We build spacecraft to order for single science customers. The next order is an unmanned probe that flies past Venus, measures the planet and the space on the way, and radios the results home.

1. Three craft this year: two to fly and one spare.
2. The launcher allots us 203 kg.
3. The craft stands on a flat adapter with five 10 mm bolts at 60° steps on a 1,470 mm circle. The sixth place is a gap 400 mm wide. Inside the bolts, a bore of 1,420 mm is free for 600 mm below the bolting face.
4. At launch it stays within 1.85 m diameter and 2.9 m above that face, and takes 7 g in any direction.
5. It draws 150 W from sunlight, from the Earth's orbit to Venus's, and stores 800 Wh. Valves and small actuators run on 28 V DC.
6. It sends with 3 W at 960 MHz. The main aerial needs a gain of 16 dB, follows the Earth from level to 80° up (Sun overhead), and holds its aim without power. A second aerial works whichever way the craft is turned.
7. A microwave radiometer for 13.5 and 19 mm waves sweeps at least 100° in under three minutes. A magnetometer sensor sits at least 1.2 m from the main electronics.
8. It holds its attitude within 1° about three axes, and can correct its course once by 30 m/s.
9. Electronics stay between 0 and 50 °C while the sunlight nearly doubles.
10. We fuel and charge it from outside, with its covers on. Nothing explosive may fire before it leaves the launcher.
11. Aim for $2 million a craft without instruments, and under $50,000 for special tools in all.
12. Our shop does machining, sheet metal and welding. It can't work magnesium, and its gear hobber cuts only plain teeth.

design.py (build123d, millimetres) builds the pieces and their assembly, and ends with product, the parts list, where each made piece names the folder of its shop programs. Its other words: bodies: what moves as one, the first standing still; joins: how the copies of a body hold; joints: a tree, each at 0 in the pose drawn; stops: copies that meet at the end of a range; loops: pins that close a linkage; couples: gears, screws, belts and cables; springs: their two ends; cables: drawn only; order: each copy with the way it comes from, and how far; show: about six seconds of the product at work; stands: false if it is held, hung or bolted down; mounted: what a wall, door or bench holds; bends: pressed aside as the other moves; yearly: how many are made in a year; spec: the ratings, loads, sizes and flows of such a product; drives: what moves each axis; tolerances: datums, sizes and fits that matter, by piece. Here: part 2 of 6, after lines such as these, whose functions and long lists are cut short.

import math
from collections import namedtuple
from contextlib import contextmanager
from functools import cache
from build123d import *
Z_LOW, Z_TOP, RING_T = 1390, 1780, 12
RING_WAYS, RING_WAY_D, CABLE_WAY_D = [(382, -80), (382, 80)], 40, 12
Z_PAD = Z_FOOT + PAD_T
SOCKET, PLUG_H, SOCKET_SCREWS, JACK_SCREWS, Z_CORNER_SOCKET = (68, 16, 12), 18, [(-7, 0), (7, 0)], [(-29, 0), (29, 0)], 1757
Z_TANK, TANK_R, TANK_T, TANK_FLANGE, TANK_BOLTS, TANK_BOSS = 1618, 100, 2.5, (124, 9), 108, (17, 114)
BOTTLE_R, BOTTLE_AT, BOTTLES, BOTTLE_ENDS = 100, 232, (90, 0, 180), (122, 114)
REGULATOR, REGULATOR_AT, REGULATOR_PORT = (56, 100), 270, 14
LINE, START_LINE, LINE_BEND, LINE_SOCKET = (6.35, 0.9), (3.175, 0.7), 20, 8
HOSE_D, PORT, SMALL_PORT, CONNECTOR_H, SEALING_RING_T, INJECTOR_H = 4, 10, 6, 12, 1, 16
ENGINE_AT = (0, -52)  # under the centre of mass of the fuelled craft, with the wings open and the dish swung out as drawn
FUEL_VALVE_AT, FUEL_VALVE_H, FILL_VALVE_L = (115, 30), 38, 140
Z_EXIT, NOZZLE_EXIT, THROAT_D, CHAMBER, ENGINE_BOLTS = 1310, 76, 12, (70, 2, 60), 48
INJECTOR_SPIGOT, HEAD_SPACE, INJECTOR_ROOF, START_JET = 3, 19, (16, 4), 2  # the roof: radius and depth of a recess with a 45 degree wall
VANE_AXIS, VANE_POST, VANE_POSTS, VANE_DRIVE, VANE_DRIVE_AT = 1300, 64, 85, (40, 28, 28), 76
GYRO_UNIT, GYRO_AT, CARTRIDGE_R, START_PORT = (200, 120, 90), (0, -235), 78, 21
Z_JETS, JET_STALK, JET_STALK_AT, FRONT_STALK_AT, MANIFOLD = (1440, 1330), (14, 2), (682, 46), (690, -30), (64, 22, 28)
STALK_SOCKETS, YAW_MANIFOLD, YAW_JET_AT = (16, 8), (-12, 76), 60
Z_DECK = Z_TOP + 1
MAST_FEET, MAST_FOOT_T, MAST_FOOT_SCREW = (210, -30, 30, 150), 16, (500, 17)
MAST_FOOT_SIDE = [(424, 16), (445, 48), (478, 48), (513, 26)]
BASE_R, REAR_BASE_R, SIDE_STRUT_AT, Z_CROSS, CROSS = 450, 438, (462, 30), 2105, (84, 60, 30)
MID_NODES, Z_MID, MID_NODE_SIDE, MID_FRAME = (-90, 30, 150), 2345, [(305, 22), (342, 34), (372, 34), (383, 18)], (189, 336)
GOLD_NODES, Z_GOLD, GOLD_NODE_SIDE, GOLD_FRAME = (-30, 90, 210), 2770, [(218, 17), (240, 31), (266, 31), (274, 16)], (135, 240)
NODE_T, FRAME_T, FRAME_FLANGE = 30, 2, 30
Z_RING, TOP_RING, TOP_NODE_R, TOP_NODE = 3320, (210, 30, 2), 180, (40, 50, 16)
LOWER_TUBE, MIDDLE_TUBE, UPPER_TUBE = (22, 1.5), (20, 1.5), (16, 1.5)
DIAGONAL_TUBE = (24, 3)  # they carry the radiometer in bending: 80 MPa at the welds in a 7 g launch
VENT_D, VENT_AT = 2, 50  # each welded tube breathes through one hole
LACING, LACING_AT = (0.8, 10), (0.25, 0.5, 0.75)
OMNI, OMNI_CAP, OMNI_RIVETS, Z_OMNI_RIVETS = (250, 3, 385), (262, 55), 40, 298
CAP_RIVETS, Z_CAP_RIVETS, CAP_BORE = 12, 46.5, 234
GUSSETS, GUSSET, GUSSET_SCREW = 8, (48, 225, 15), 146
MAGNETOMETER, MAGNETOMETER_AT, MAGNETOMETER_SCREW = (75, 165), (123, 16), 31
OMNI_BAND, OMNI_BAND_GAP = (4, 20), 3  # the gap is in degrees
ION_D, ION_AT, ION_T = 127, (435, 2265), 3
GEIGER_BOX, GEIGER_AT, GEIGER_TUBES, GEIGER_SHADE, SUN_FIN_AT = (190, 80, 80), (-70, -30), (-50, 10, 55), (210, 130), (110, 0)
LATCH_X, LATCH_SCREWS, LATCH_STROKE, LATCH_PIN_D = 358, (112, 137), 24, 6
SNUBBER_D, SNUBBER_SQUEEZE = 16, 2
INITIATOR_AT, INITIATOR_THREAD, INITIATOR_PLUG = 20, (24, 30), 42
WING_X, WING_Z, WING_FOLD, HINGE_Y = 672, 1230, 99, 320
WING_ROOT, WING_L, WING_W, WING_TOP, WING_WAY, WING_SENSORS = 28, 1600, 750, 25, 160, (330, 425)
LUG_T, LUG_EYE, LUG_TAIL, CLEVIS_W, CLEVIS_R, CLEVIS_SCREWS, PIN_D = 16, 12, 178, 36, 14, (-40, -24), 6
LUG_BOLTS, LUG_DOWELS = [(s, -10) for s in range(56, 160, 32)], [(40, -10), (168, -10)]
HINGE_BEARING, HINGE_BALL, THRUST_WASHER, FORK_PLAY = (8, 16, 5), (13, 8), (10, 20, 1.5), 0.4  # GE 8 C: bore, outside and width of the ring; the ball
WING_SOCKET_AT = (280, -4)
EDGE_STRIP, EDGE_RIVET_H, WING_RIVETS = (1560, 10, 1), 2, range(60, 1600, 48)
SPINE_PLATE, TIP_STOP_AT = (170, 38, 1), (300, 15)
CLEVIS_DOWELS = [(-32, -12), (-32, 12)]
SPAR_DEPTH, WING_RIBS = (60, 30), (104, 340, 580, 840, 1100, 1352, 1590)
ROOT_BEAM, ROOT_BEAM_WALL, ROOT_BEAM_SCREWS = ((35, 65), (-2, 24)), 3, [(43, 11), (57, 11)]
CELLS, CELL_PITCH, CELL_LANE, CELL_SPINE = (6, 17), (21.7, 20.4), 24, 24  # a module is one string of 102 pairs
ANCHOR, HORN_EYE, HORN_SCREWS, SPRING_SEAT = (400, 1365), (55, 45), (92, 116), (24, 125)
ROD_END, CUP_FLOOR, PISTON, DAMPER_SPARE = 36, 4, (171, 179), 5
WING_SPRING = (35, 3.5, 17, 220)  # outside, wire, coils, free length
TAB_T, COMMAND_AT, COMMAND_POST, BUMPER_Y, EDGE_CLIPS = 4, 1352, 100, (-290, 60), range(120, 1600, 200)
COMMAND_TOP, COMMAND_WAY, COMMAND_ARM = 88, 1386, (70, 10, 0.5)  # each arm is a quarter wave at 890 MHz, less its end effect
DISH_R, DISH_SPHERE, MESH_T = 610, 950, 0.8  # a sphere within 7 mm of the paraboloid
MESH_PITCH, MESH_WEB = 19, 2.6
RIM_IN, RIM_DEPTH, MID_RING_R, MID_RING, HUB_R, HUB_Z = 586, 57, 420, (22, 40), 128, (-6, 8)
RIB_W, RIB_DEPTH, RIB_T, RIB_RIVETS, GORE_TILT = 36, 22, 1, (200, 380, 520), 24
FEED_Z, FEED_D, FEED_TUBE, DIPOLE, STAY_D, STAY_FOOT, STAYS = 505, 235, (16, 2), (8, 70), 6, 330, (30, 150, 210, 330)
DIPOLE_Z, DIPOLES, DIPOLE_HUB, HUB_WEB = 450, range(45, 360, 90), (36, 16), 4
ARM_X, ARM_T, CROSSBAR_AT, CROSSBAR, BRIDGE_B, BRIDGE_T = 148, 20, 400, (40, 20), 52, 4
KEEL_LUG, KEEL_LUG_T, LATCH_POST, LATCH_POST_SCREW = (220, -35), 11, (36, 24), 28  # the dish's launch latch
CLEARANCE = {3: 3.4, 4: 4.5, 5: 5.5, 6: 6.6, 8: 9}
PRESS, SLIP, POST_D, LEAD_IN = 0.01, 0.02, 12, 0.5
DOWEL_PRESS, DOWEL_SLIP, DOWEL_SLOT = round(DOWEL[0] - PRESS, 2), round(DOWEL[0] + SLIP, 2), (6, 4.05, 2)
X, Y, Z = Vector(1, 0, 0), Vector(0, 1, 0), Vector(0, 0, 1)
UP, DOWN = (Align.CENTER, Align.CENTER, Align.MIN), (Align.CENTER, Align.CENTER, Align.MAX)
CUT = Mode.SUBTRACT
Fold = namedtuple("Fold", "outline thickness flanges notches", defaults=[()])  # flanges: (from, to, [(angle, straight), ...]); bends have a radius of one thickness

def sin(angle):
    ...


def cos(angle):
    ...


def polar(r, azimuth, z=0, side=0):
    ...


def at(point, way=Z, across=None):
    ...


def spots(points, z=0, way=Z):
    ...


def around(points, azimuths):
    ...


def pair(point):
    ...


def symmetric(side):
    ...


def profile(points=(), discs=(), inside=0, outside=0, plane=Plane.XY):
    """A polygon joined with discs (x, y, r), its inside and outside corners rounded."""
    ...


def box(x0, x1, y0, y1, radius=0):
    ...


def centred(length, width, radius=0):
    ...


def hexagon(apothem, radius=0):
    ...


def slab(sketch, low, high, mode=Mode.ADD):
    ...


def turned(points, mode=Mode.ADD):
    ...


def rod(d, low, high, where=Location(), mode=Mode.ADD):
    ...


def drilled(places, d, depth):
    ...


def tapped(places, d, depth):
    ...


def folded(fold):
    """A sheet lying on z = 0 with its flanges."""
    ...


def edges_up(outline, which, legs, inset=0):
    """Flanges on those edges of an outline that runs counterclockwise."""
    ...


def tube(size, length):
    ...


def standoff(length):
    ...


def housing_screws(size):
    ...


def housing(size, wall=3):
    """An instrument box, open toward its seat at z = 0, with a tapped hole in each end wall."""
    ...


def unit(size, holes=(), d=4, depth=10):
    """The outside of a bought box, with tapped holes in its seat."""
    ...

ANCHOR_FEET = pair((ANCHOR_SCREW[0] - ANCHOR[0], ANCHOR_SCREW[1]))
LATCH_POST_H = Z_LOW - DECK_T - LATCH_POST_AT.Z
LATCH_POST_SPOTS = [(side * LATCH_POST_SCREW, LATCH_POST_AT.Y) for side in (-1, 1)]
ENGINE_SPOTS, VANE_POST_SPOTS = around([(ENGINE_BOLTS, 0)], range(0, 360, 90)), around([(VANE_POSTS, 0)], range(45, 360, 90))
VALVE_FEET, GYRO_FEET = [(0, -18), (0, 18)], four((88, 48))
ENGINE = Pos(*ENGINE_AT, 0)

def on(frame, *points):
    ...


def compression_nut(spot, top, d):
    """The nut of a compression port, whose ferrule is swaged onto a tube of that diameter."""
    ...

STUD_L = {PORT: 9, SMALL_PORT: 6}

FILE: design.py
TUBE_END = SEALING_RING_T + CONNECTOR_H - LINE_SOCKET  # above the port's face


def connector(thread, d, bore):
    """A male connector: its hexagon crushes a sealing ring on the port's face, and its own nut grips the tube."""
    with BuildPart() as part:
        rod(thread, -STUD_L[thread], 0)
        slab(hexagon(thread / 2 + 2), 0, CONNECTOR_H - LINE_SOCKET)
        compression_nut((0, 0), CONNECTOR_H, d)
        rod(bore, -STUD_L[thread], CONNECTOR_H, mode=CUT)
    return part.part


def make_line_connector():
    return connector(PORT, LINE[0], 4.5)


def make_start_line_connector():
    return connector(SMALL_PORT, START_LINE[0], 2)


def make_hose_connector():
    return connector(SMALL_PORT, HOSE_D, 2.5)


def sealing_ring(thread):
    return tube((thread + 3.9, 1.85), SEALING_RING_T)


def make_large_sealing_ring():
    return sealing_ring(PORT)


def make_small_sealing_ring():
    return sealing_ring(SMALL_PORT)


Z_BOTTLE = Z_LOW + BOTTLE_ENDS[0]
Z_INJECTOR = Z_LOW + 15 + CHAMBER[2]
Z_TANK_PORTS = (Z_TANK - TANK_BOSS[1], Z_TANK + TANK_BOSS[1])
Z_ENGINE_LINES, Z_VALVE_LINES, Z_REGULATOR_LINES = Z_INJECTOR + INJECTOR_H + TUBE_END, Z_LOW + FUEL_VALVE_H - LINE_SOCKET, Z_LOW + REGULATOR[1] - LINE_SOCKET
TANK_POST = Z_TANK - TANK_FLANGE[1] - Z_LOW
# Each line has two bends, so that it gives as the hot engine grows, and is pushed into upright ports: start, end, height of the bridge, tube, bend radius
LINES = {
    "Bottle line": (polar(BOTTLE_AT, 45, Z_BOTTLE + BOTTLE_ENDS[1] - LINE_SOCKET), polar(REGULATOR_AT + REGULATOR_PORT, 0, Z_REGULATOR_LINES), Z_TOP - 110, LINE, LINE_BEND),
    "Tank line": (Vector(0, 0, Z_TANK_PORTS[1] + TUBE_END), polar(REGULATOR_AT - REGULATOR_PORT, 45, Z_REGULATOR_LINES), Z_TOP - 6, LINE, LINE_BEND),
    "Outlet line": (polar(*FUEL_VALVE_AT, Z_VALVE_LINES, REGULATOR_PORT), Vector(0, 0, Z_TANK_PORTS[0] - TUBE_END), Z_LOW + 70, LINE, LINE_BEND),
    "Fuel line": (Vector(*ENGINE_AT, Z_ENGINE_LINES), polar(*FUEL_VALVE_AT, Z_VALVE_LINES, -REGULATOR_PORT), Z_ENGINE_LINES + 30, LINE, LINE_BEND),
    "Oxidiser line": (*on(ENGINE, (0, -START_PORT, Z_ENGINE_LINES), (0, -CARTRIDGE_R, Z_ENGINE_LINES)), Z_ENGINE_LINES + 25, START_LINE, 10),
}


def line_span(name):
    start, end = LINES[name][:2]
    return math.hypot(end.X - start.X, end.Y - start.Y)


def gas_line(name):
    start, end, top, (d, wall), radius = LINES[name]
    with BuildPart() as part:
        with BuildLine(Plane.XZ):
            FilletPolyline((0, 0), (0, top - start.Z), (line_span(name), top - start.Z), (line_span(name), end.Z - start.Z), radius=radius)
        with BuildSketch():
            Circle(d / 2)
            Circle(d / 2 - wall, mode=CUT)
        sweep()
    return part.part


def make_bottle_line():
    return gas_line("Bottle line")


def make_tank_line():
    return gas_line("Tank line")


def make_oxidiser_line():
    return gas_line("Oxidiser line")


def make_outlet_line():
    return gas_line("Outlet line")


def make_fuel_line():
    return gas_line("Fuel line")


JET_OUTLETS = pair((-9, 11))


def valve_ports(top, ports):
    """Compression ports on top, (spot, tube) each, with their passages; a fill port and two tapped holes below."""
    for spot, d in ports:
        compression_nut(spot, top, d)
        drilled(spots([spot], top), d - 1.8, 20)
        rod(d - 1.8, -1, math.hypot(*spot), at((0, 0, top - 17), Vector(*spot)), CUT)
    drilled(spots(VALVE_FEET, 0, -Z), 5, 12)
    drilled([at((0, 0, 0), -Z)], PORT, PORT)


def regulator(outlets):
    d, height = REGULATOR
    with BuildPart() as part:
        turned([(0, 0), (d / 2, 0), (d / 2, 45), (22, 55), (22, height - LINE_SOCKET), (0, height - LINE_SOCKET)])
        valve_ports(height, [((REGULATOR_PORT, 0), LINE[0]), *outlets])
    return part.part


def make_regulator():
    return regulator([((-REGULATOR_PORT, 0), LINE[0])])


def make_jet_regulator():
    return regulator([(spot, HOSE_D) for spot in JET_OUTLETS])


def make_fuel_valve():
    with BuildPart() as part:
        slab(centred(24, 50, 4), 0, FUEL_VALVE_H - LINE_SOCKET)
        rod(14, -36, 36, at((0, 0, 18), X))
        valve_ports(FUEL_VALVE_H, [(spot, LINE[0]) for spot in pair((0, REGULATOR_PORT))])
    return part.part


def make_start_cartridge():
    height = Z_ENGINE_LINES - Z_LOW
    with BuildPart() as part:
        rod(22, 0, height)
        compression_nut((0, 0), height + LINE_SOCKET, START_LINE[0])
        drilled([at((0, 0, 0), -Z)], 5, 12)
    return part.part


def make_fill_valve():
    """Its stem reaches through the lower shield, so that both hexagons take a spanner from outside."""
    with BuildPart() as part:
        rod(PORT, -STUD_L[PORT], 0)
        rod(14, 0, FILL_VALVE_L - 12)
        for end in (FILL_VALVE_L - 14, FILL_VALVE_L):
            slab(hexagon(7.5), end - 12, end)
    return part.part


def make_gyro_unit():
    return unit(GYRO_UNIT, GYRO_FEET, 5, 12)


def make_engine_throat():
    d, wall, _ = CHAMBER
    with BuildPart() as part:
        turned([(13, -15), (19, -15), (19, 0), (55, 0), (55, 5), (d / 2, 5), (d / 2, 15), (d / 2 - wall - 2, 15), (THROAT_D / 2, 2), (THROAT_D / 2, 0)])
        drilled(spots(ENGINE_SPOTS, 5), CLEARANCE[5], 5)
    return part.part


NOZZLE_T = 1
NOZZLE_INSIDE = [(13, 0), (16, 0), (NOZZLE_EXIT / 2, Z_LOW - 15 - NOZZLE_T - Z_EXIT)]


def spun_wall(inside, thickness, radius):
    """The wall that a sheet takes on a mandrel with rounded corners."""
    with BuildLine() as mandrel:
        FilletPolyline(*inside, radius=radius)
    near = mandrel.wire()
    steps = [(edge, k / 2) for edge in near.order_edges() for k in range(3)]
    points = [[edge @ t + (edge % t).cross(Z) * lift for edge, t in steps] for lift in (0, thickness)]
    with BuildSketch(Plane.XZ) as wall:
        with BuildLine():
            for side in points:
                for a, b, c in zip(side[::3], side[1::3], side[2::3]):
                    Line(a, c) if (b - a).cross(c - b).length < 1e-6 else ThreePointArc(a, b, c)
            Line(points[0][0], points[1][0])
            Line(points[0][-1], points[1][-1])
        make_face()
    return wall.sketch


def make_engine_nozzle():
    with BuildPart() as part:
        revolve(spun_wall(NOZZLE_INSIDE, NOZZLE_T, 2), Axis.Z)
    return part.part


def make_engine_chamber():
    return tube(CHAMBER[:2], CHAMBER[2])


def make_catalyst_bed():
    """The basket's rim reaches up to the injector, and keeps the head space open."""
    d, height = CHAMBER[0] - 2 * CHAMBER[1] - 0.2, CHAMBER[2] - INJECTOR_SPIGOT
    with BuildPart() as part:
        rod(d, 0, height)
        drilled([at((0, 0, height))], d - 2, HEAD_SPACE)
        drilled(spots(around([(12, 0)], range(0, 360, 60)) + around([(23, 0)], range(0, 360, 30)), height), 4, height)
    return part.part


ROOF_Z = INJECTOR_ROOF[1] - INJECTOR_SPIGOT


def make_engine_injector():
    """The fuel's atomiser sits in the roof; from the roof's wall the oxidiser's jet strikes across the spray, 12 below the atomiser and 7 above the bed."""
    (d, wall, _), (roof, depth), face = CHAMBER, INJECTOR_ROOF, -INJECTOR_SPIGOT
    with BuildPart() as part:
        turned([(0, ROOF_Z), (roof - depth, ROOF_Z), (roof, face), (d / 2 - wall - 0.05, face), (d / 2 - wall - 0.05, 0), (d / 2, 0), (d / 2, INJECTOR_H - 1), (d / 2 - 1, INJECTOR_H), (0, INJECTOR_H)])
        drilled([at((0, 0, INJECTOR_H))], PORT, INJECTOR_H - ROOF_Z)
        tapped([at((0, -START_PORT, INJECTOR_H))], SMALL_PORT, SMALL_PORT)
        rod(START_JET, -1, 12, at((0, depth / 2 - roof, face + depth / 2), Z - Y), CUT)
    return part.part


ATOMISER_STUD = 6


def make_fuel_atomiser():
    with BuildPart() as part:
        rod(PORT, -ATOMISER_STUD, 0)
        slab(hexagon(6), 0, INJECTOR_ROOF[1])
        rod(6, -ATOMISER_STUD, 1, mode=CUT)
        rod(3, 1, INJECTOR_ROOF[1], mode=CUT)
    return part.part


def make_tank_post():
    return standoff(TANK_POST)


def make_short_post():
    return standoff(VANE_POST)


VANE_DRIVE_FEET = [(-12, 0), (12, 0)]


def make_vane_ring():
    with BuildPart() as part:
        rod(200, 0, 6)
        rod(92, 0, 6, mode=CUT)
        drilled(spots(VANE_POST_SPOTS, 6), CLEARANCE[5], 6)
        drilled(spots(around([(VANE_DRIVE_AT + x, y) for x, y in VANE_DRIVE_FEET], range(0, 360, 90)), 6), CLEARANCE[4], 6)
    return part.part


def make_vane_actuator_case():
    length, width, height = VANE_DRIVE
    with BuildPart() as part:
        Box(length, width, height)
        drilled([at((-length / 2, 0, 0), -X)], 5.05, 30)
        drilled(spots(VANE_DRIVE_FEET, height / 2), 4, 9)
    return part.part


def make_vane_actuator_shaft():
    with BuildPart() as part:
        rod(5, -30, 11)
        slab(box(2, 3, -3, 3), 2, 11, CUT)
    return part.part


def make_jet_vane():
    with BuildPart() as part:
        rod(18, 0, 14)
        slab(profile([(-8.5, -0.4), (0, -2), (8.5, -0.4), (8.5, 0.4), (0, 2), (-8.5, 0.4)]), 14, 38)
        drilled([at((0, 0, 0), -Z)], 5.05, 10)
        drilled([at((9, 0, 5), X)], 3, 7)
    return part.part


def make_triple_jet_manifold():
    length, width, height = MANIFOLD
    with BuildPart() as part:
        slab(centred(length, width, 3), 0, height)
        rod(6.8, -length / 2, length / 2, at((0, 0, 15), X), CUT)
        drilled([at((side * length / 2, 0, 15), X * side) for side in (-1, 1)], 8, 10)
        tapped([at((0, width / 2, 15), Y)], SMALL_PORT, 6.5)
        drilled([at((0, 0, 0), -Z)], JET_STALK[0] + 0.1, STALK_SOCKETS[1])
        tapped([at((14, 0, height))], 8, 9.5)
    return part.part


def make_twin_jet_manifold():
    """One jet fires up and one down, beside the foot; the two manifolds work as a couple about y."""
    (heel, tip), (_, width, height) = YAW_MANIFOLD, MANIFOLD
    with BuildPart() as part:
        slab(box(heel, tip, -width / 2, width / 2, 3), 0, height)
        drilled([at((YAW_JET_AT, 0, height))], 8, height)
        tapped([at((tip, 0, height / 2), X)], SMALL_PORT, 6.5)
        drilled([at((tip, 0, height / 2), X)], 3, tip - YAW_JET_AT)
        drilled([at((0, 0, 0), -Z)], JET_STALK[0] + 0.1, STALK_SOCKETS[1])
    return part.part


JET_STALK_L = [z - Z_PAD + sum(STALK_SOCKETS) for z in Z_JETS]


def make_long_jet_stalk():
    return tube(JET_STALK, JET_STALK_L[0])


def make_short_jet_stalk():
    return tube(JET_STALK, JET_STALK_L[1])


def make_gas_jet():
    with BuildPart() as part:
        turned([(1, -7.5), (4, -7.5), (4, 0), (10, 0), (10, 22), (4, 24), (4, 30), (7, 38), (5, 38), (1, 29)])
    return part.part


# ---- Mast ----

Z_BASE = Z_DECK + MAST_FOOT_T
TOP_NODE_Z = Z_RING - TOP_RING[2] - TOP_NODE[2]
CROSS_R = 23

# Each kind of tube: its size, and the points where its copies meet the level faces of the nodes
MAST_TUBES = {
    "Lower diagonal": (DIAGONAL_TUBE, [(polar(BASE_R, a, Z_BASE), polar(CROSS_R, a, Z_CROSS - CROSS[2] / 2)) for a in MAST_FEET[:2]]),
    "Upper diagonal": (DIAGONAL_TUBE, [(polar(CROSS_R, a, Z_CROSS + CROSS[2] / 2), polar(330, a, Z_MID)) for a in MAST_FEET[2:]]),
    "Front mast tube": (LOWER_TUBE, [(polar(SIDE_STRUT_AT[0], a, Z_BASE, side * SIDE_STRUT_AT[1]), polar(358, -90, Z_MID, -side * 17)) for a, side in zip(MAST_FEET, (1, -1))]),
    "Rear mast tube": (LOWER_TUBE, [(polar(REAR_BASE_R, a, Z_BASE), polar(368, a, Z_MID)) for a in MAST_FEET[2:]]),
    "Middle mast tube": (MIDDLE_TUBE, [(polar(360, a, Z_MID + NODE_T, side * 17), polar(254, a + side * 60, Z_GOLD, -side * 15)) for a in MID_NODES for side in (-1, 1)]),
    "Top mast tube": (UPPER_TUBE, [(polar(257, a, Z_GOLD + NODE_T, side * 13), polar(TOP_NODE_R, a + side * 60, TOP_NODE_Z, -side * 12)) for a in GOLD_NODES for side in (-1, 1)]),
}


def mast_tube_cut(name):
    """Length along the axis, and the mitre that lays both ends level."""
    low, high = MAST_TUBES[name][1][0]
    return (high - low).length, (high - low).get_angle(Z)


def mast_tube(name):
    (d, wall), (length, mitre) = MAST_TUBES[name][0], mast_tube_cut(name)
    with BuildPart() as part:
        rod(d, -d, length + d, at((0, 0, 0), X))
        rod(d - 2 * wall, -d, length + d, at((0, 0, 0), X), CUT)
        split(bisect_by=Plane((0, 0, 0), z_dir=polar(1, mitre)))
        split(bisect_by=Plane((length, 0, 0), z_dir=polar(-1, mitre)))
        drilled([at((VENT_AT, 0, d / 2))], VENT_D, wall + 1)
    return part.part


def make_lower_diagonal():
    return mast_tube("Lower diagonal")


def make_upper_diagonal():
    return mast_tube("Upper diagonal")


def make_front_mast_tube():
    return mast_tube("Front mast tube")


def make_rear_mast_tube():
    return mast_tube("Rear mast tube")


def make_middle_mast_tube():
    return mast_tube("Middle mast tube")


def make_top_mast_tube():
    return mast_tube("Top mast tube")


def lacing(size):
    return tube((size[0] + 2 * LACING[0], LACING[0]), LACING[1])


def make_lower_lacing():
    return lacing(LOWER_TUBE)


def make_middle_lacing():
    return lacing(MIDDLE_TUBE)


def make_upper_lacing():
    return lacing(UPPER_TUBE)


def make_mast_foot():
    with BuildPart() as part:
        slab(profile(symmetric(MAST_FOOT_SIDE), outside=6), 0, MAST_FOOT_T)
        drilled(spots(pair(MAST_FOOT_SCREW), MAST_FOOT_T), CLEARANCE[6], MAST_FOOT_T)
    return part.part


CROSS_SCREWS, CROSS_SCREW_D = (-15, 0, 15), 8  # they clamp the radiometer's bracket to the block


def make_cross_block():
    with BuildPart() as part:
        slab(centred(*CROSS[:2], 6), -CROSS[2] / 2, CROSS[2] / 2)
        drilled([at((x, -CROSS[1] / 2, 0), -Y) for x in CROSS_SCREWS], CLEARANCE[CROSS_SCREW_D], CROSS[1])
    return part.part


ION_SCREWS = (-9, 9)


def make_middle_node():
    with BuildPart() as part:
        slab(profile(symmetric(MID_NODE_SIDE), outside=5), 0, NODE_T)
        tapped([at((MID_NODE_SIDE[-1][0], y, 20), X) for y in ION_SCREWS], 4, 10)
    return part.part


def make_gold_node():
    with BuildPart() as part:
        slab(profile(symmetric(GOLD_NODE_SIDE), outside=5), 0, NODE_T)
    return part.part


TOP_SCREW = (TOP_NODE_R + 8, 15)


def make_top_node():
    with BuildPart() as part:
        slab(box(TOP_NODE_R - TOP_NODE[0] / 2, TOP_NODE_R + TOP_NODE[0] / 2, -TOP_NODE[1] / 2, TOP_NODE[1] / 2, 8), 0, TOP_NODE[2])
        tapped(spots(pair(TOP_SCREW), TOP_NODE[2]), 4, 9)
    return part.part


def triangle_frame(size, nodes, inset):
    apothem, tip = size
    outline = around(pair((tip, (apothem - tip / 2) / cos(30))), nodes)
    return Fold(outline, FRAME_T, edges_up(outline, (1, 3, 5), [(-90, FRAME_FLANGE)], inset))


MID_FRAME_FOLD, GOLD_FRAME_FOLD = triangle_frame(MID_FRAME, MID_NODES, 42), triangle_frame(GOLD_FRAME, GOLD_NODES, 30)
GEIGER_SPOTS = [(GEIGER_AT[0] + x, GEIGER_AT[1] + y) for x, y in housing_screws(GEIGER_BOX)]
SUN_FIN_SCREWS = (-22, 22)
LATCH_SPOTS = [(side * x, 0) for side in (1, -1) for x in LATCH_SCREWS]


def make_middle_frame():
    with BuildPart() as part:
        folded(MID_FRAME_FOLD)
        drilled(spots(GEIGER_SPOTS + [(SUN_FIN_AT[0] + x, SUN_FIN_AT[1]) for x in SUN_FIN_SCREWS], FRAME_T), CLEARANCE[4], FRAME_T)
        drilled(spots(around([(205, 0)], MID_NODES) + [(0, 100)], FRAME_T), 100, FRAME_T)
        drilled(spots([GEIGER_AT], FRAME_T), 20, FRAME_T)
    return part.part


def make_gold_frame():
    with BuildPart() as part:
        folded(GOLD_FRAME_FOLD)
        slab(profile(around([(170, 0)], GOLD_NODES), outside=20), 0, FRAME_T, CUT)
        drilled(spots(LATCH_SPOTS, FRAME_T), CLEARANCE[5], FRAME_T)
    return part.part


TOP_RING_INSIDE = [(60, 0), (TOP_RING[0] - TOP_RING[2], 0), (TOP_RING[0] - TOP_RING[2], TOP_RING[1] - TOP_RING[2])]
GUSSET_ANGLES = range(30, 390, 360 // GUSSETS)
MAGNETOMETER_SPOTS = [(MAGNETOMETER_AT[0] + side * MAGNETOMETER_SCREW, MAGNETOMETER_AT[1]) for side in (-1, 1)]


def make_top_ring():
    radius, height, t = TOP_RING
    flipped = lambda points: [(x, -y) for x, y in points]
    with BuildPart() as part:
        revolve(spun_wall(TOP_RING_INSIDE, t, 4), Axis.Z)
        drilled(spots(flipped(around(pair(TOP_SCREW), MID_NODES) + around([(GUSSET_SCREW, 0)], GUSSET_ANGLES) + MAGNETOMETER_SPOTS)), CLEARANCE[4], t)
        drilled([at(polar(radius, a, height / 2), polar(1, a)) for a in range(0, 360, 15)], 12, t + 1)
    return part.part


OMNI_RIVET_SEATS = [at(polar(OMNI[0] / 2, a, Z_OMNI_RIVETS), polar(1, a)) for a in range(0, 360, 360 // OMNI_RIVETS)]
CAP_RIVET_SEATS = [at(polar(OMNI_CAP[0] / 2, a, Z_CAP_RIVETS), polar(1, a)) for a in range(0, 360, 360 // CAP_RIVETS)]
CAP_WALL = (OMNI_CAP[0] - CAP_BORE) // 2


def make_omni_shell():
    d, wall, height = OMNI
    with BuildPart() as part:
        rod(d, 0, height)
        rod(d - 2 * wall, 0, height, mode=CUT)
        drilled(OMNI_RIVET_SEATS, 3.1, wall + 1)
    return part.part


def make_omni_cap():
    r, wall, (top, height) = OMNI[0] / 2, OMNI[1], OMNI_CAP
    with BuildPart() as part:
        turned([(0, height), (top / 2 - 1, height), (top / 2, height - 1), (top / 2, height - 12), (r, 0), (r - wall - 1.1, 0), (r - wall - 1.1, -8), (CAP_BORE / 2, -8), (CAP_BORE / 2, height - 5), (0, height - 5)])
        drilled(CAP_RIVET_SEATS, 3.1, CAP_WALL + 1)
    return part.part


def make_omni_gusset():
    width, height, thick = GUSSET
    with BuildPart() as part:
        slab(profile([(0, 0), (width, 0), (width, 4), (2, height), (0, height)]), -thick / 2, thick / 2)
        tapped([at((GUSSET_SCREW - OMNI[0] / 2, 0, 0), -Y)], 4, 12)
    return part.part


BAND_R, BAND_Z = OMNI[0] / 2 - OMNI[1] - 0.02, (Z_OMNI_RIVETS - OMNI_BAND[1] / 2, Z_OMNI_RIVETS + OMNI_BAND[1] / 2)
BAND_SECTION = [(BAND_R - OMNI_BAND[0], BAND_Z[0]), (BAND_R, BAND_Z[0]), (BAND_R, BAND_Z[1]), (BAND_R - OMNI_BAND[0], BAND_Z[1])]
BAND_START, BAND_ARC = 180 / OMNI_RIVETS + OMNI_BAND_GAP / 2, 360 - OMNI_BAND_GAP
OMNI_CONE_INSIDE = [(5, 0), (25, 0), (BAND_R - 2.5, 78), (BAND_R - 2.5, 88)]
OMNI_CONE_TOP = BAND_Z[1] + OMNI_CONE_INSIDE[-1][1]


def make_omni_band():
    """An open ring that springs out to the shell's bore; the cone stands on it."""
    with BuildPart() as part:
        revolve(profile(BAND_SECTION, plane=Plane.XZ.rotated((0, 0, BAND_START))), Axis.Z, BAND_ARC)
        drilled(OMNI_RIVET_SEATS, 3.1, OMNI[1] + OMNI_BAND[0] + 1)
    return part.part


def make_omni_cone():
    with BuildPart() as part:
        revolve(spun_wall(OMNI_CONE_INSIDE, 1, 4), Axis.Z)
    return part.part


def make_omni_disc():
    with BuildPart() as part:
        rod(190, 0, 1)
        rod(3, 0, 1, mode=CUT)
    return part.part


def make_magnetometer_can():
    d, height = MAGNETOMETER
    with BuildPart() as part:
        turned([(0, -height), (d / 2 - 2, -height), (d / 2, 2 - height), (d / 2, 0), (25, 0), (25, -120), (0, -120)])
        tapped(spots([(side * MAGNETOMETER_SCREW, 0) for side in (-1, 1)]), 4, 10)
        drilled([at((0, 0, -height), -Z)], 20, height - 120)
        drilled([at((0, -d / 2, -8), -Y)], 10, d / 2)
    return part.part


def make_fluxgate_sensor():
    with BuildPart() as part:
        rod(49.8, 0, 100)
    return part.part


ION_OUTLINE = symmetric([(0, 18), (ION_AT[0] - MID_NODE_SIDE[-1][0] + 8, 18)])
ION_BRACKET = Fold(ION_OUTLINE, ION_T, edges_up(ION_OUTLINE, (3,), [(90, 24)]))
ION_HOLE = ION_AT[0] - MID_NODE_SIDE[-1][0] - 2 * ION_T


def make_ion_chamber_bracket():
    with BuildPart() as part:
        folded(ION_BRACKET)
        drilled([at((ION_HOLE, 0, ION_T))], CLEARANCE[6], ION_T)
        drilled([at((-ION_T, y, 20), X) for y in ION_SCREWS], CLEARANCE[4], ION_T)
    return part.part


def make_ion_chamber():
    with BuildPart() as part:
        with Locations((0, 0, ION_AT[1] - Z_MID)):
            Sphere(ION_D / 2)
        rod(28, -25, 0)
        drilled([at((0, 0, 0))], 6, 12)
    return part.part


def make_geiger_box():
    with BuildPart() as part:
        housing(GEIGER_BOX)
        drilled([at((-30, 0, GEIGER_BOX[2]))], CLEARANCE[5], 3)
        drilled([at((x, -GEIGER_BOX[1] / 2, 45), -Y) for x in GEIGER_TUBES], 20.1, 3)
    return part.part


def make_geiger_tube():
    with BuildPart() as part:
        rod(20, -60, 0)
        rod(26, 0, 14)
    return part.part


def make_geiger_supply():
    return unit((60, 40, 14))


def make_geiger_shade():
    with BuildPart() as part:
        slab(centred(*GEIGER_SHADE, 25), 0, 1.5)
        drilled([at((10, 45, 1.5))], CLEARANCE[5], 1.5)
    return part.part


def make_sun_shade_fin():
    with BuildPart() as part:
        slab(profile([(-80, 0), (42, 0), (42, 112), (12, 112), (6, 75), (-42, 24), (-80, 24)], inside=8.5, outside=3), -10, 10)
        tapped([at((x, 0, 0), -Y) for x in SUN_FIN_SCREWS], 4, 10)
    return part.part


def make_sun_gate():
    """A coarse sensor that only tells whether the Sun is ahead; its saddle lies on a mast tube."""
    with BuildPart() as part:
        extrude(profile([(6, -24), (20, -24), (54, 24), (6, 24)], plane=Plane.XZ), amount=8, both=True)
        rod(LOWER_TUBE[0] + 0.06, -24, 24, mode=CUT)
    return part.part


def folded_wing(s, h):
    """Where a point of the right wing lies when it is latched, as (x, z)."""
    return WING_X + s * cos(WING_FOLD) - h * sin(WING_FOLD), WING_Z + s * sin(WING_FOLD) + h * cos(WING_FOLD)


Z_LATCH = Z_GOLD + NODE_T + FRAME_T
TAB_S, TAB_HOLE, TAB_TOP = 1609, 63, 76
TAB_SLOT = (12, 6.9, 3.4)  # close on the slanting pin, with 3 to spare sideways
LATCH_STOP = folded_wing(TAB_S + TAB_T / 2, TAB_TOP)
LATCH_HEAD = LATCH_STOP[1] - Z_LATCH + 20
SNUBBER_X = LATCH_STOP[0] + SNUBBER_SQUEEZE - SNUBBER_D / 2


def make_latch_beam():
    """Lies across the gold frame, with a clevis for a wing's tab at each end; a snubber in it presses the tab against the pin."""
    slot, tip = LATCH_STOP[1] - Z_LATCH, LATCH_X + 14
    end = [(LATCH_X - 50, 0), (LATCH_X - 30, slot - 14), (tip, slot - 14), (tip, LATCH_HEAD), (LATCH_X - 25, LATCH_HEAD), (LATCH_X - 55, 13)]
    with BuildPart() as part:
        slab(profile(end + [(-x, y) for x, y in reversed(end)], inside=8.5), -12, 12)
        for side in (-1, 1):
            slab(box(*sorted((side * (SNUBBER_X - SNUBBER_D / 2), side * (tip + 20))), slot - 8, slot + 8, 7.99), -12, 12, CUT)
            drilled([at((side * LATCH_X, LATCH_HEAD, 0), Y)], 10, 12)
            drilled([at((side * LATCH_X, slot - 14, 0), -Y)], LATCH_PIN_D + 0.1, 6)
        tapped([at((x, 0, 0), -Y) for x, _ in LATCH_SPOTS], 5, 8)
    return part.part


def make_latch_snubber():
    with BuildPart() as part:
        rod(SNUBBER_D, -12, 12)
    return part.part


def make_pin_puller_body():
    with BuildPart() as part:
        turned([(3.05, -11), (5, -11), (5, 0), (9, 0), (9, 44), (11, 44), (11, 58), (0, 58), (0, 48), (6.05, 48), (6.05, 42 - LATCH_STROKE - 3), (3.05, 42 - LATCH_STROKE - 3)])
        for side in (-1, 1):
            rod(13, 7, INITIATOR_THREAD[0], at((0, 0, INITIATOR_AT), Y * side))
            rod(10, *INITIATOR_THREAD, at((0, 0, INITIATOR_AT), Y * side))
    return part.part


def make_initiator_plug():
    near, far = INITIATOR_THREAD
    with BuildPart() as part:
        turned([(5, near), (7, near), (7, far + 4), (4, far + 7), (4, INITIATOR_PLUG), (0, INITIATOR_PLUG), (0, far), (5, far)])
    return part.part


def make_pin_puller_pin():
    with BuildPart() as part:
        turned([(0, -11), (2.5, -11), (3, -10), (3, 39), (6, 39), (6, 48), (0, 48)])
    return part.part


# ---- Wings ----

SKIN_OUTLINE = symmetric([(WING_ROOT + 2, WING_W / 2 - 2), (WING_ROOT + WING_L - 2, WING_W / 2 - 2)])
WING_SKIN = Fold(SKIN_OUTLINE, 1, edges_up(SKIN_OUTLINE, (0, 2), [(90, 26)], 2) + edges_up(SKIN_OUTLINE, (1, 3), [(90, 16)], 2))
SPAR_Y = HINGE_Y - LUG_T / 2
RIB_OUTLINE = symmetric([(-20, SPAR_Y - 24), (20, SPAR_Y - 24)])
WING_RIB = Fold(RIB_OUTLINE, 1, edges_up(RIB_OUTLINE, (1, 3), [(90, 16)]))
# Holes through the skin and a rib, for the horn, the command antenna and the latch tab on either wing
WING_HOLES = [(s, 0) for s in HORN_SCREWS] + [(COMMAND_AT + step, 0) for step in (-12, 12)]
TAB_SPOTS = [(WING_RIBS[-1], y) for y in (-8, 8)]


def spar_fold(hand):
    root, tip = WING_ROOT + 5, WING_ROOT + WING_L - 5
    outline = [(root, -hand * (SPAR_DEPTH[0] - 3)), (tip, -hand * (SPAR_DEPTH[1] - 3)), (tip, -hand * 3), (root, -hand * 3)][::hand]
    return Fold(outline, 1.5, edges_up(outline, (0, 2), [(90, 16)]))


def make_wing_skin():
    """The wing's radiator: painted black behind, it keeps the cells at 44 C near the Earth and at 103 C near Venus. The cells' face and the bonded lands are masked."""
    with BuildPart() as part:
        folded(WING_SKIN)
        drilled(spots(WING_HOLES + TAB_SPOTS, 1), CLEARANCE[4], 1)
        drilled(spots([(WING_WAY, 0), (COMMAND_WAY, 0)], 1), CABLE_WAY_D, 1)
        drilled([at((s, side * WING_W / 2, WING_TOP - EDGE_RIVET_H), Y * side) for s in WING_RIVETS for side in (-1, 1)], 3.1, 1)
        drilled([at((WING_ROOT + WING_L, -TIP_STOP_AT[0], WING_TOP - TIP_STOP_AT[1]), X)], CLEARANCE[4], 1)
    return part.part


WING_MIDDLE = WING_ROOT + WING_L / 2


def make_edge_strip():
    with BuildPart() as part:  # doubles the free edge of the skin's flange
        slab(centred(*EDGE_STRIP[:2]), 0, EDGE_STRIP[2])
        drilled(spots([(s - WING_MIDDLE, 0) for s in WING_RIVETS], EDGE_STRIP[2]), 3.1, EDGE_STRIP[2])
    return part.part


def make_spine_plate():
    with BuildPart() as part:
        slab(centred(*SPINE_PLATE[:2], 3), 0, SPINE_PLATE[2])
        drilled(spots([(s - COMMAND_AT, y) for s, y in WING_HOLES[2:]], SPINE_PLATE[2]), CLEARANCE[4], SPINE_PLATE[2])
        drilled(spots([(COMMAND_WAY - COMMAND_AT, 0)], SPINE_PLATE[2]), CABLE_WAY_D, SPINE_PLATE[2])
    return part.part


def make_tip_stop():
    with BuildPart() as part:
        turned([(0, 0), (6, 0), (6, 20), (10, 24), (10, 44), (8, 46), (0, 46)])
        tapped([at((0, 0, 0), -Z)], 4, 11)
    return part.part


def make_wing_rib():
    with BuildPart() as part:
        folded(WING_RIB)
        drilled(spots([(-12, 0), (12, 0), (0, -8), (0, 8)], 1), CLEARANCE[4], 1)
    return part.part


def wing_spar(hand):
    on_web = lambda points: spots([(s, hand * (h - WING_TOP + 1)) for s, h in points], 1.5)
    with BuildPart() as part:
        folded(spar_fold(hand))
        drilled(on_web(LUG_BOLTS), CLEARANCE[5], 1.5)
        drilled(on_web(LUG_DOWELS), DOWEL_SLIP, 1.5)
        drilled(on_web(ROOT_BEAM_SCREWS), CLEARANCE[4], 1.5)
        drilled(spots([(s, -hand * (29 - s / 110)) for s in range(240, 900, 80)], 1.5), 18, 1.5)
        if hand < 0:
            drilled(on_web([(WING_SOCKET_AT[0] + x, WING_SOCKET_AT[1]) for x, _ in SOCKET_SCREWS]), CLEARANCE[3], 1.5)
    return part.part


def make_right_spar():
    return wing_spar(1)


def make_left_spar():
    return wing_spar(-1)


def make_root_beam():
    """A channel from spar to spar, under the horn: the folded spring's 385 N bend it by 1.9 mm, at 70 MPa."""
    ((near, far), (low, high)), wall, half = ROOT_BEAM, ROOT_BEAM_WALL, SPAR_Y - 1.5
    with BuildPart() as part:
        slab(box(near, far, -half, half), low, high)
        slab(box(near + wall, far - wall, 26 - half, half - 26, 8.5), low, high - wall, CUT)
        for side in (-1, 1):
            slab(box(near, far, *sorted((side * (half - 19), side * half))), high - 3.5, high, CUT)
        tapped([at((s, side * half, h), Y * side) for s, h in ROOT_BEAM_SCREWS for side in (-1, 1)], 4, 12)
    return part.part


MODULE_SIZE = (CELLS[0] * CELL_PITCH[0], CELLS[1] * CELL_PITCH[1])


def make_cell_module():
    with BuildPart() as part:  # pairs of 10 x 20 cells under cover glass, on an insulating film
        slab(centred(*MODULE_SIZE), 0, 0.4)
        with Locations((0, 0, 0.4)), GridLocations(*CELL_PITCH, *CELLS):
            Box(CELL_PITCH[0] - 1.6, CELL_PITCH[1] - 1.2, 1, align=UP)
    return part.part


def make_hinge_clevis():
    floor, cheek = Z_PAD - WING_Z, (LUG_T + FORK_PLAY) / 2 + THRUST_WASHER[2]
    with BuildPart() as part:
        slab(profile([(-50, floor), (CLEVIS_R, floor), (CLEVIS_R, 0), (-CLEVIS_R, 0), (-CLEVIS_R, floor + 10), (-50, floor + 10)], [(0, 0, CLEVIS_R)], inside=5.5), -CLEVIS_W / 2, CLEVIS_W / 2)
        fork = [(-CLEVIS_R - 1, cheek), (CLEVIS_R - 3, cheek), (CLEVIS_R + 1, cheek + 1.2)]  # flared, to lead the lug in
        extrude(profile(symmetric(fork), plane=Plane.XZ.offset(18)), amount=40, dir=Y, mode=CUT)
        drilled([at((s, floor + 10, z), Y) for s, z in CLEVIS_DOWELS], DOWEL_SLIP, 10)
        drilled([at((0, 0, CLEVIS_W / 2))], HINGE_BEARING[0], CLEVIS_W)
        drilled([at((s, floor + 10, 0), Y) for s in CLEVIS_SCREWS], CLEARANCE[5], 10)
    return part.part


LUG_SEAT = round(HINGE_BEARING[1] - 3 * PRESS, 2)  # still tight on the steel ring when the lug is 80 K warmer


def make_hinge_lug():
    """The dowels carry the open wing's 36 N m at 280 N each, and the screws only clamp."""
    outline = [(0, -LUG_EYE), (CLEVIS_R, -LUG_EYE), (CLEVIS_R, -30), (30, -30), (LUG_TAIL, -19), (LUG_TAIL, -1), (20, 4), (0, 4)]
    with BuildPart() as part:  # the heel meets the clevis when the wing is open
        slab(profile(outline, [(0, 0, LUG_EYE)], inside=3.5), -LUG_T / 2, LUG_T / 2)
        drilled([at((0, 0, LUG_T / 2))], LUG_SEAT, (LUG_T + HINGE_BEARING[2]) / 2)
        drilled([at((0, 0, LUG_T / 2))], HINGE_BALL[0] + 1, LUG_T)
        drilled(spots(LUG_BOLTS, LUG_T / 2), 5, LUG_T)
        drilled(spots(LUG_DOWELS, LUG_T / 2), DOWEL_PRESS, LUG_T)
    return part.part


def make_hinge_bearing_ring():
    _, outside, width = HINGE_BEARING
    with BuildPart() as part:
        Cylinder(outside / 2, width)
        Sphere(HINGE_BALL[0] / 2 + SLIP, mode=CUT)
    return part.part


def make_hinge_bearing_ball():
    d, width = HINGE_BALL
    with BuildPart() as part:
        Sphere(d / 2)
        Cylinder(d, width, mode=Mode.INTERSECT)
        Cylinder(HINGE_BEARING[0] / 2, width, mode=CUT)
    return part.part


def make_thrust_washer():
    bore, outside, thick = THRUST_WASHER
    return tube((outside, (outside - bore) / 2), thick)


CLIP_GROOVE, CLIPS = (CLEVIS_W + 0.3, CLEVIS_W + 1.1), {6: (5, 11), 8: (6, 12)}  # DIN 6799, by pin: groove, outside


def clevis_pin(d):
    r, groove, (near, far) = d / 2 - SLIP, CLIPS[d][0] / 2, CLIP_GROOVE
    with BuildPart() as part:
        turned([(0, -3), (d / 2 + 2, -3), (d / 2 + 2, 0), (r, 0), (r, near), (groove, near), (groove, far), (r, far), (r, far + 1.5), (r - 0.5, far + 2), (0, far + 2)])
    return part.part


def make_hinge_pin():
    return clevis_pin(HINGE_BEARING[0])


def make_actuator_pin():
    return clevis_pin(PIN_D)


def make_actuator_anchor():
    drop = Z_LOW - ANCHOR[1]
    with BuildPart() as part:
        slab(centred(22, 70, 3), 0, 6)
        for side in (-1, 1):
            slab(box(-11, 11, *sorted((side * 6.2, side * CLEVIS_W / 2))), 6, drop + 10)
        drilled(spots(ANCHOR_FEET, 6), CLEARANCE[5], 6)
        drilled([at((0, CLEVIS_W / 2, drop), Y)], PIN_D, CLEVIS_W)
    return part.part


def make_wing_horn():
    s, h = HORN_EYE
    with BuildPart() as part:
        slab(profile([(s - 12, WING_TOP), (150, WING_TOP), (150, WING_TOP + 4), (116, h - 4), (s + 2, h + 11), (s - 12, h)], [(s, h, 12)], inside=8.5), -CLEVIS_W / 2, CLEVIS_W / 2)
        extrude(Plane.XZ.offset(12 - h) * box(s - 25, 80, -6.2, 6.2, 5.5), amount=30, dir=Y, mode=CUT)
        drilled([at((s, h, CLEVIS_W / 2))], PIN_D, CLEVIS_W)
        tapped([at((x, WING_TOP, 0), -Y) for x in HORN_SCREWS], 4, 9)
    return part.part


ACTUATOR_OPEN = math.dist(ANCHOR, (WING_X + HORN_EYE[0], WING_Z + HORN_EYE[1]))
ACTUATOR_STROKE = ACTUATOR_OPEN - math.dist(ANCHOR, folded_wing(*HORN_EYE))
ROD_SHOULDER, SPRING_FITTED = ACTUATOR_OPEN - ROD_END - CUP_FLOOR, ACTUATOR_OPEN - sum(SPRING_SEAT)


def make_damper_cylinder():
    seat, floor, head = SPRING_SEAT[0], PISTON[0] - ACTUATOR_STROKE - DAMPER_SPARE, PISTON[1] + DAMPER_SPARE
    with BuildPart() as part:
        turned([(0, 5), (5, 5), (5, seat - 4), (18, seat - 4), (18, seat), (13.5, seat), (13.5, seat + 80), (10, seat + 83), (10, 190), (4.05, 190), (4.05, head), (8.05, head), (8.05, floor), (0, floor)])
        rod(16, -6, 6, at((0, 0, 0), Y))
        rod(PIN_D, -6, 6, at((0, 0, 0), Y), CUT)
    return part.part


def make_damper_rod():
    with BuildPart() as part:
        turned([(0, PISTON[0]), (8, PISTON[0]), (8, PISTON[1]), (4, PISTON[1]), (4, ROD_SHOULDER), (2.5, ROD_SHOULDER), (2.5, ROD_SHOULDER + 14), (0, ROD_SHOULDER + 14)])
    return part.part


def make_rod_end():
    with BuildPart() as part:
        turned([(0, 0), (6, 0), (6, ROD_END + 7), (5, ROD_END + 8), (0, ROD_END + 8)])
        tapped([at((0, 0, 0), -Z)], 5, 13)
        drilled([at((0, 6, ROD_END), Y)], PIN_D, 12)
    return part.part


def make_spring_cup():
    depth = SPRING_SEAT[1] - ROD_END - CUP_FLOOR
    with BuildPart() as part:
        turned([(11, 0), (18, 0), (18, 3), (13, 3), (13, depth + CUP_FLOOR - 1), (12, depth + CUP_FLOOR), (CLEARANCE[5] / 2, depth + CUP_FLOOR), (CLEARANCE[5] / 2, depth), (11, depth)])
    return part.part


def make_wing_spring():
    return tube(WING_SPRING[:2], SPRING_FITTED)


def make_latch_tab():
    heel, near, far = WING_RIBS[-1] - 12, TAB_S - TAB_T / 2, TAB_S + TAB_T / 2
    with BuildPart() as part:
        side = [(heel, WING_TOP), (far, WING_TOP), (far, TAB_TOP), (near, TAB_TOP), (near, WING_TOP + 10), (heel, WING_TOP + 10)]
        extrude(profile(side, inside=5.5, plane=Plane.XZ), amount=14, both=True)
        extrude(Plane.YZ.offset(near) * Pos(0, TAB_HOLE) * centred(*TAB_SLOT), amount=TAB_T, mode=CUT)
        drilled(spots(TAB_SPOTS, WING_TOP + 10), 4, 10)
    return part.part


def make_wing_bumper():
    with BuildPart() as part:
        turned([(0, 0), (11, 0), (11, 30), (9, 39), (5, 45), (0, 45)])
        drilled([at((0, 11, 26), Y)], 5, 22)
    return part.part


def make_command_antenna():
    """An insulating carrier, with the two arms of a dipole on its top edge."""
    side = [(0, 24), (50, 20), (64, 66), (COMMAND_TOP, 75)]
    with BuildPart() as part:
        slab(profile([(y, x) for x, y in symmetric(side)], inside=8.5), -6, 6)
        for x, y, d in ((38, 72, 14), (60, 77, 8)):
            drilled(spots([(-x, y), (x, y)], 6), d, 12)
        tapped([at((x, 0, 0), -Y) for x in (-12, 12)], 4, 12)
    return part.part


def make_command_arm():
    with BuildPart() as part:
        slab(box(0, COMMAND_ARM[0], -COMMAND_ARM[1] / 2, COMMAND_ARM[1] / 2, 1), 0, COMMAND_ARM[2])
    return part.part


def make_command_post():
    with BuildPart() as part:
        rod(POST_D, 0, COMMAND_POST)
        tapped([at((0, 0, COMMAND_POST)), at((0, 0, 0), -Z)], 4, 12)
    return part.part


def make_command_disc():
    """Insulates and carries the four arms of a turnstile; the wing is its reflector."""
    with BuildPart() as part:
        rod(230, 0, 1)
        drilled([at((0, 0, 1))], CLEARANCE[4], 1)
        drilled(spots(around([(65, 0)], range(0, 360, 90)), 1), 60, 1)
    return part.part


def make_edge_clip():
    with BuildPart() as part:
        slab(centred(40, 16, 3), 0, 0.5)
        slab(centred(10, 14, 3), 0.5, 7)
    return part.part


def make_secondary_sun_sensor():
    return unit((55, 18, 22))


# ---- High-gain dish: z along the beam, y toward the hinge ----

FRAME_SPHERE = DISH_SPHERE + MESH_T
RIB_ANGLES = range(90, 450, 60)


def slope(r):
    return math.degrees(math.asin(r / FRAME_SPHERE))


def on_dish(r, azimuth, side=0, lift=0):
    """A place on the frame's front face, z along its normal."""
    flat = polar(r, azimuth, 0, side)
    normal = Vector(-flat.X, -flat.Y, math.sqrt(FRAME_SPHERE**2 - flat.length**2)) / FRAME_SPHERE
    return at(Z * DISH_SPHERE - normal * (FRAME_SPHERE - lift), normal)


def ring_point(r, along, behind):
    """A point of a ring's section: along the tangent at radius r, and behind it."""
    return r + along * cos(slope(r)) + behind * sin(slope(r)), DISH_SPHERE - FRAME_SPHERE * cos(slope(r)) + along * sin(slope(r)) - behind * cos(slope(r))


RIM_R = (RIM_IN + DISH_R) / 2
RIM_HALF = (DISH_R - RIM_IN) / 2 / cos(slope(RIM_R))
RIM_BACK = ring_point(RIM_R, RIM_HALF, 0)[1] - RIM_DEPTH
RIM_SECTION = [ring_point(RIM_R, -RIM_HALF, 0), ring_point(RIM_R, RIM_HALF, 0), (DISH_R, RIM_BACK), (RIM_IN + 4, RIM_BACK), (RIM_IN + 4, RIM_BACK + RIB_T), (DISH_R - RIB_T, RIM_BACK + RIB_T),
               ring_point(RIM_R, RIM_HALF - RIB_T * (1 + sin(slope(RIM_R))) / cos(slope(RIM_R)), RIB_T), ring_point(RIM_R, RIB_T - RIM_HALF, RIB_T), ring_point(RIM_R, RIB_T - RIM_HALF, 14), ring_point(RIM_R, -RIM_HALF, 14)]

def channel(width, depth):
    half = width / 2
    return [(-half, 0), (half, 0), (half, depth), (half - RIB_T, depth), (half - RIB_T, RIB_T), (RIB_T - half, RIB_T), (RIB_T - half, depth), (-half, depth)]


MID_RING_SECTION = [ring_point(MID_RING_R, *point) for point in channel(*MID_RING)]
MID_RING_ARC = 60 - 2 * math.degrees(math.asin((RIB_W / 2 + 0.02) / MID_RING_SECTION[0][0]))
RIB_ARC = (slope(HUB_R + 0.02), slope(RIM_IN - 0.3))
# Rivets of the gore that lies about +x, in its rim, its middle ring and the ribs at its two sides
RIM_RIVETS, RING_RIVETS = [(RIM_R - 3, a, 0) for a in (-22.5, -7.5, 7.5, 22.5)], [(MID_RING_R, a, 0) for a in (-18, 0, 18)]
EDGE_RIVETS = [(r, side * 30, -side * 10) for side in (-1, 1) for r in RIB_RIVETS]
GORE_FRAME = Pos(0, 0, DISH_SPHERE) * Rot(0, -GORE_TILT, 0) * Pos(0, 0, -DISH_SPHERE)
STAY_ENDS = (on_dish(STAY_FOOT, 0).position, Vector(22, 0, FEED_Z - 6))
STAY_WAY = (STAY_ENDS[1] - STAY_ENDS[0]).normalized()


def make_dish_rim():
    with BuildPart() as part:
        turned(RIM_SECTION)
        drilled([on_dish(r, gore + a) for gore in range(0, 360, 60) for r, a, _ in RIM_RIVETS], 3.1, RIB_T + 0.2)
    return part.part


def make_dish_ring_segment():
    with BuildPart() as part:
        revolve(profile(MID_RING_SECTION, plane=Plane.XZ.rotated((0, 0, -MID_RING_ARC / 2))), Axis.Z, MID_RING_ARC)
        drilled([on_dish(*spot) for spot in RING_RIVETS], 3.1, RIB_T + 0.2)
    return part.part


def make_dish_rib():
    start = on_dish(HUB_R + 0.02, 0)
    section = Plane(origin=start.position, x_dir=Y, z_dir=polar(-1, 0).rotate(Axis.Y, -RIB_ARC[0]))
    with BuildPart() as part:
        revolve(profile(channel(RIB_W, RIB_DEPTH), plane=section), Axis((0, 0, DISH_SPHERE), -Y), RIB_ARC[1] - RIB_ARC[0])
        drilled([on_dish(r, 0, side) for r, _, side in EDGE_RIVETS], 3.1, RIB_T + 0.2)
        rod(STAY_D + 0.1, -5, 5, at(STAY_ENDS[0], STAY_WAY), CUT)
    return part.part


KEEL_SEAT, KEEL_SLOT = CROSSBAR[1], (10, LATCH_PIN_D + 0.2, 3)
KEEL_SCREWS = (CROSSBAR_AT - 10, CROSSBAR_AT + 10)


def make_dish_keel():
    """The rib toward the hinge, milled solid; x is the radius and y the beam."""
    front = [ring_point(r, 0, 0) for r in (HUB_R, MID_RING_R, RIM_IN - 0.4)]
    lying, (r, b) = Plane.XZ.location.inverse(), KEEL_LUG
    back = lambda x, lift=0: (x, HUB_Z[1] - 25 + (x - HUB_R) * (KEEL_SEAT - HUB_Z[1] + 25) / (CROSSBAR_AT - 24 - HUB_R) + lift)
    lug = [back(r - 35), back(r - 18), (r - 11, b), (r + 11, b), back(r + 18), back(r + 35), back(r + 35, 3), back(r - 35, 3)]
    with BuildPart() as part:
        with BuildSketch():
            with BuildLine():
                ThreePointArc(*front)
                Polyline(front[2], ring_point(RIM_IN - 0.4, 0, 18), (CROSSBAR_AT + 24, KEEL_SEAT), (CROSSBAR_AT - 24, KEEL_SEAT), (HUB_R, HUB_Z[1] - 25), front[0])
            make_face()
        extrude(amount=RIB_W / 2, both=True)
        slab(profile(lug, [(r, b, 11)], inside=5.5), -KEEL_LUG_T / 2, KEEL_LUG_T / 2)
        slab(Pos(r, b) * centred(*KEEL_SLOT), -KEEL_LUG_T / 2, KEEL_LUG_T / 2, CUT)
        for side in (-1, 1):
            for pocket in ([(170, -6), (372, 24), (372, 65), (290, 35), (220, 15), (170, 7)], [(378, 40), (438, 40), (538, 139), (529, 149), (450, 102), (378, 67)]):
                slab(profile(pocket, outside=5.5), *sorted((side * 1.5, side * RIB_W / 2)), CUT)
        tapped([at((x, KEEL_SEAT, 0), -Y) for x in KEEL_SCREWS], 6, 14)
        tapped([lying * on_dish(r, 0, side) for r, _, side in EDGE_RIVETS], 3, 5)
    return part.part


def make_latch_post():
    """Hangs from the engine deck and pins the stowed dish by its keel: 600 N in a 7 g launch, which the worm doesn't feel."""
    (width, thick), top = LATCH_POST, LATCH_POST_H
    side = [(-12, width / 2), (top - 5, width / 2), (top - 5, LATCH_POST_SCREW + 8), (top, LATCH_POST_SCREW + 8)]
    with BuildPart() as part:
        slab(profile([(y, x) for x, y in symmetric(side)], inside=5.5), -thick / 2, thick / 2)
        slab(box(-6, 6, -30, 16, 5.5), -thick / 2, thick / 2, CUT)
        slab(box(-12, 12, 28, top - 12, 8.5), -thick / 2, thick / 2, CUT)
        drilled([at((width / 2, 0, 0), X)], 10, 12)
        drilled([at((-width / 2, 0, 0), -X)], LATCH_PIN_D + 0.1, 12)
        drilled([at((x, top, 0), Y) for x, _ in LATCH_POST_SPOTS], CLEARANCE[5], 5)
    return part.part


def in_gore(point):
    """A point of the dish's plan, seen along the gore's own normal."""
    return tuple((GORE_FRAME.inverse() * on_dish(point.X, 0, point.Y)).position)[:2]


def clipped(points, way, limit):
    kept = []
    for a, b in zip(points, points[1:] + points[:1]):
        over_a, over_b = a.dot(way) - limit, b.dot(way) - limit
        kept += [a] * (over_a < 0.5) + ([a + (b - a) * (over_a / (over_a - over_b))] if min(over_a, over_b) < -0.5 and max(over_a, over_b) >= 0.5 else [])
    return kept


def mesh_openings():
    """Diamonds whose sides run along the two ribs."""
    corner, count = X * (RIB_W - 4), round(DISH_R / MESH_PITCH)
    place = lambda i, j: corner + polar(i, -30) + polar(j, 30)
    cells = [(i * MESH_PITCH, j * MESH_PITCH) for i in range(count) for j in range(count)]
    size = MESH_PITCH - MESH_WEB
    openings = []
    for i, j in cells:
        diamond = [place(i, j), place(i + size, j), place(i + size, j + size), place(i, j + size)]
        out = (diamond[0] + diamond[2]).normalized()
        for near, far in ((HUB_R + 10, MID_RING_R - 8), (MID_RING_R + 8, RIM_IN + 2)):
            if min(far, diamond[2].dot(out)) - max(near, diamond[0].dot(out)) > 8:
                openings.append([in_gore(p) for p in clipped(clipped(diamond, out, far), -out, -near)])
    return openings


def gore_edges():
    """Three points of each side of a gore."""
    inner, outer = HUB_R + 3, DISH_R - 2
    end = lambda r, side: polar(r, side * 30, 0, -side * 1.2)
    sides = [[end(inner, -1), end(MID_RING_R - 50, -1), end(outer, -1)], [end(outer, -1), X * outer, end(outer, 1)], [end(outer, 1), end(MID_RING_R - 50, 1), end(inner, 1)], [end(inner, 1), X * inner, end(inner, -1)]]
    return [[in_gore(p) for p in side] for side in sides]


GORE_RIVET_SEATS = [GORE_FRAME.inverse() * on_dish(*spot, lift=MESH_T + 0.2) for spot in RIM_RIVETS + RING_RIVETS + EDGE_RIVETS]


def make_mesh_gore():
    with BuildSketch() as outline:
        with BuildLine():
            for side in gore_edges():
                ThreePointArc(*side)
        make_face()
        with Locations(*[in_gore(polar(STAY_FOOT, side * 30)) for side in (-1, 1)]):
            Circle(STAY_D, mode=CUT)
    openings = [Wire.make_polygon(diamond) for diamond in mesh_openings()]
    with BuildPart() as part:
        with Locations(at((0, 0, DISH_SPHERE), X, Z)):
            Sphere(FRAME_SPHERE)
            Sphere(DISH_SPHERE, mode=CUT)
        slab(Face(outline.face().outer_wire(), openings), -10, 100, Mode.INTERSECT)
        drilled(GORE_RIVET_SEATS, 3.2, MESH_T + 0.4)
    return part.part


HUB_BOSS = 14


def make_dish_hub():
    low, high = HUB_Z
    with BuildPart() as part:
        rod(2 * HUB_R, low, high)
        with BuildSketch(Plane.XY.offset(low)) as windows:
            Circle(HUB_R - 20)
            with PolarLocations(0, 3, 90, 180):
                Rectangle(2 * HUB_R, 20, mode=CUT)
            Circle(30, mode=CUT)
            fillet(windows.vertices(), 5.4)
        extrude(amount=high - low, mode=CUT)
        turned([(HUB_BOSS, low), (HUB_R - HUB_WEB, low), (HUB_R - HUB_WEB, high - HUB_WEB), (HUB_BOSS, high - HUB_WEB)], CUT)
        drilled([at((0, 0, high))], FEED_TUBE[0] + 0.1, high - low)
    return part.part


def make_hub_mesh():
    pitch = 15
    with BuildPart() as part:
        with BuildSketch():
            Circle(HUB_R - 8)
            Circle(HUB_BOSS + 1, mode=CUT)
            with Locations(*[(x * pitch, y * pitch) for x in range(-7, 8) for y in range(-7, 8) if 1.9 < math.hypot(x, y) < 6.9]):
                Rectangle(pitch - MESH_WEB, pitch - MESH_WEB, mode=CUT)
        extrude(amount=MESH_T)
    return part.part


FEED_TUBE_L = FEED_Z - 8 - HUB_Z[0]
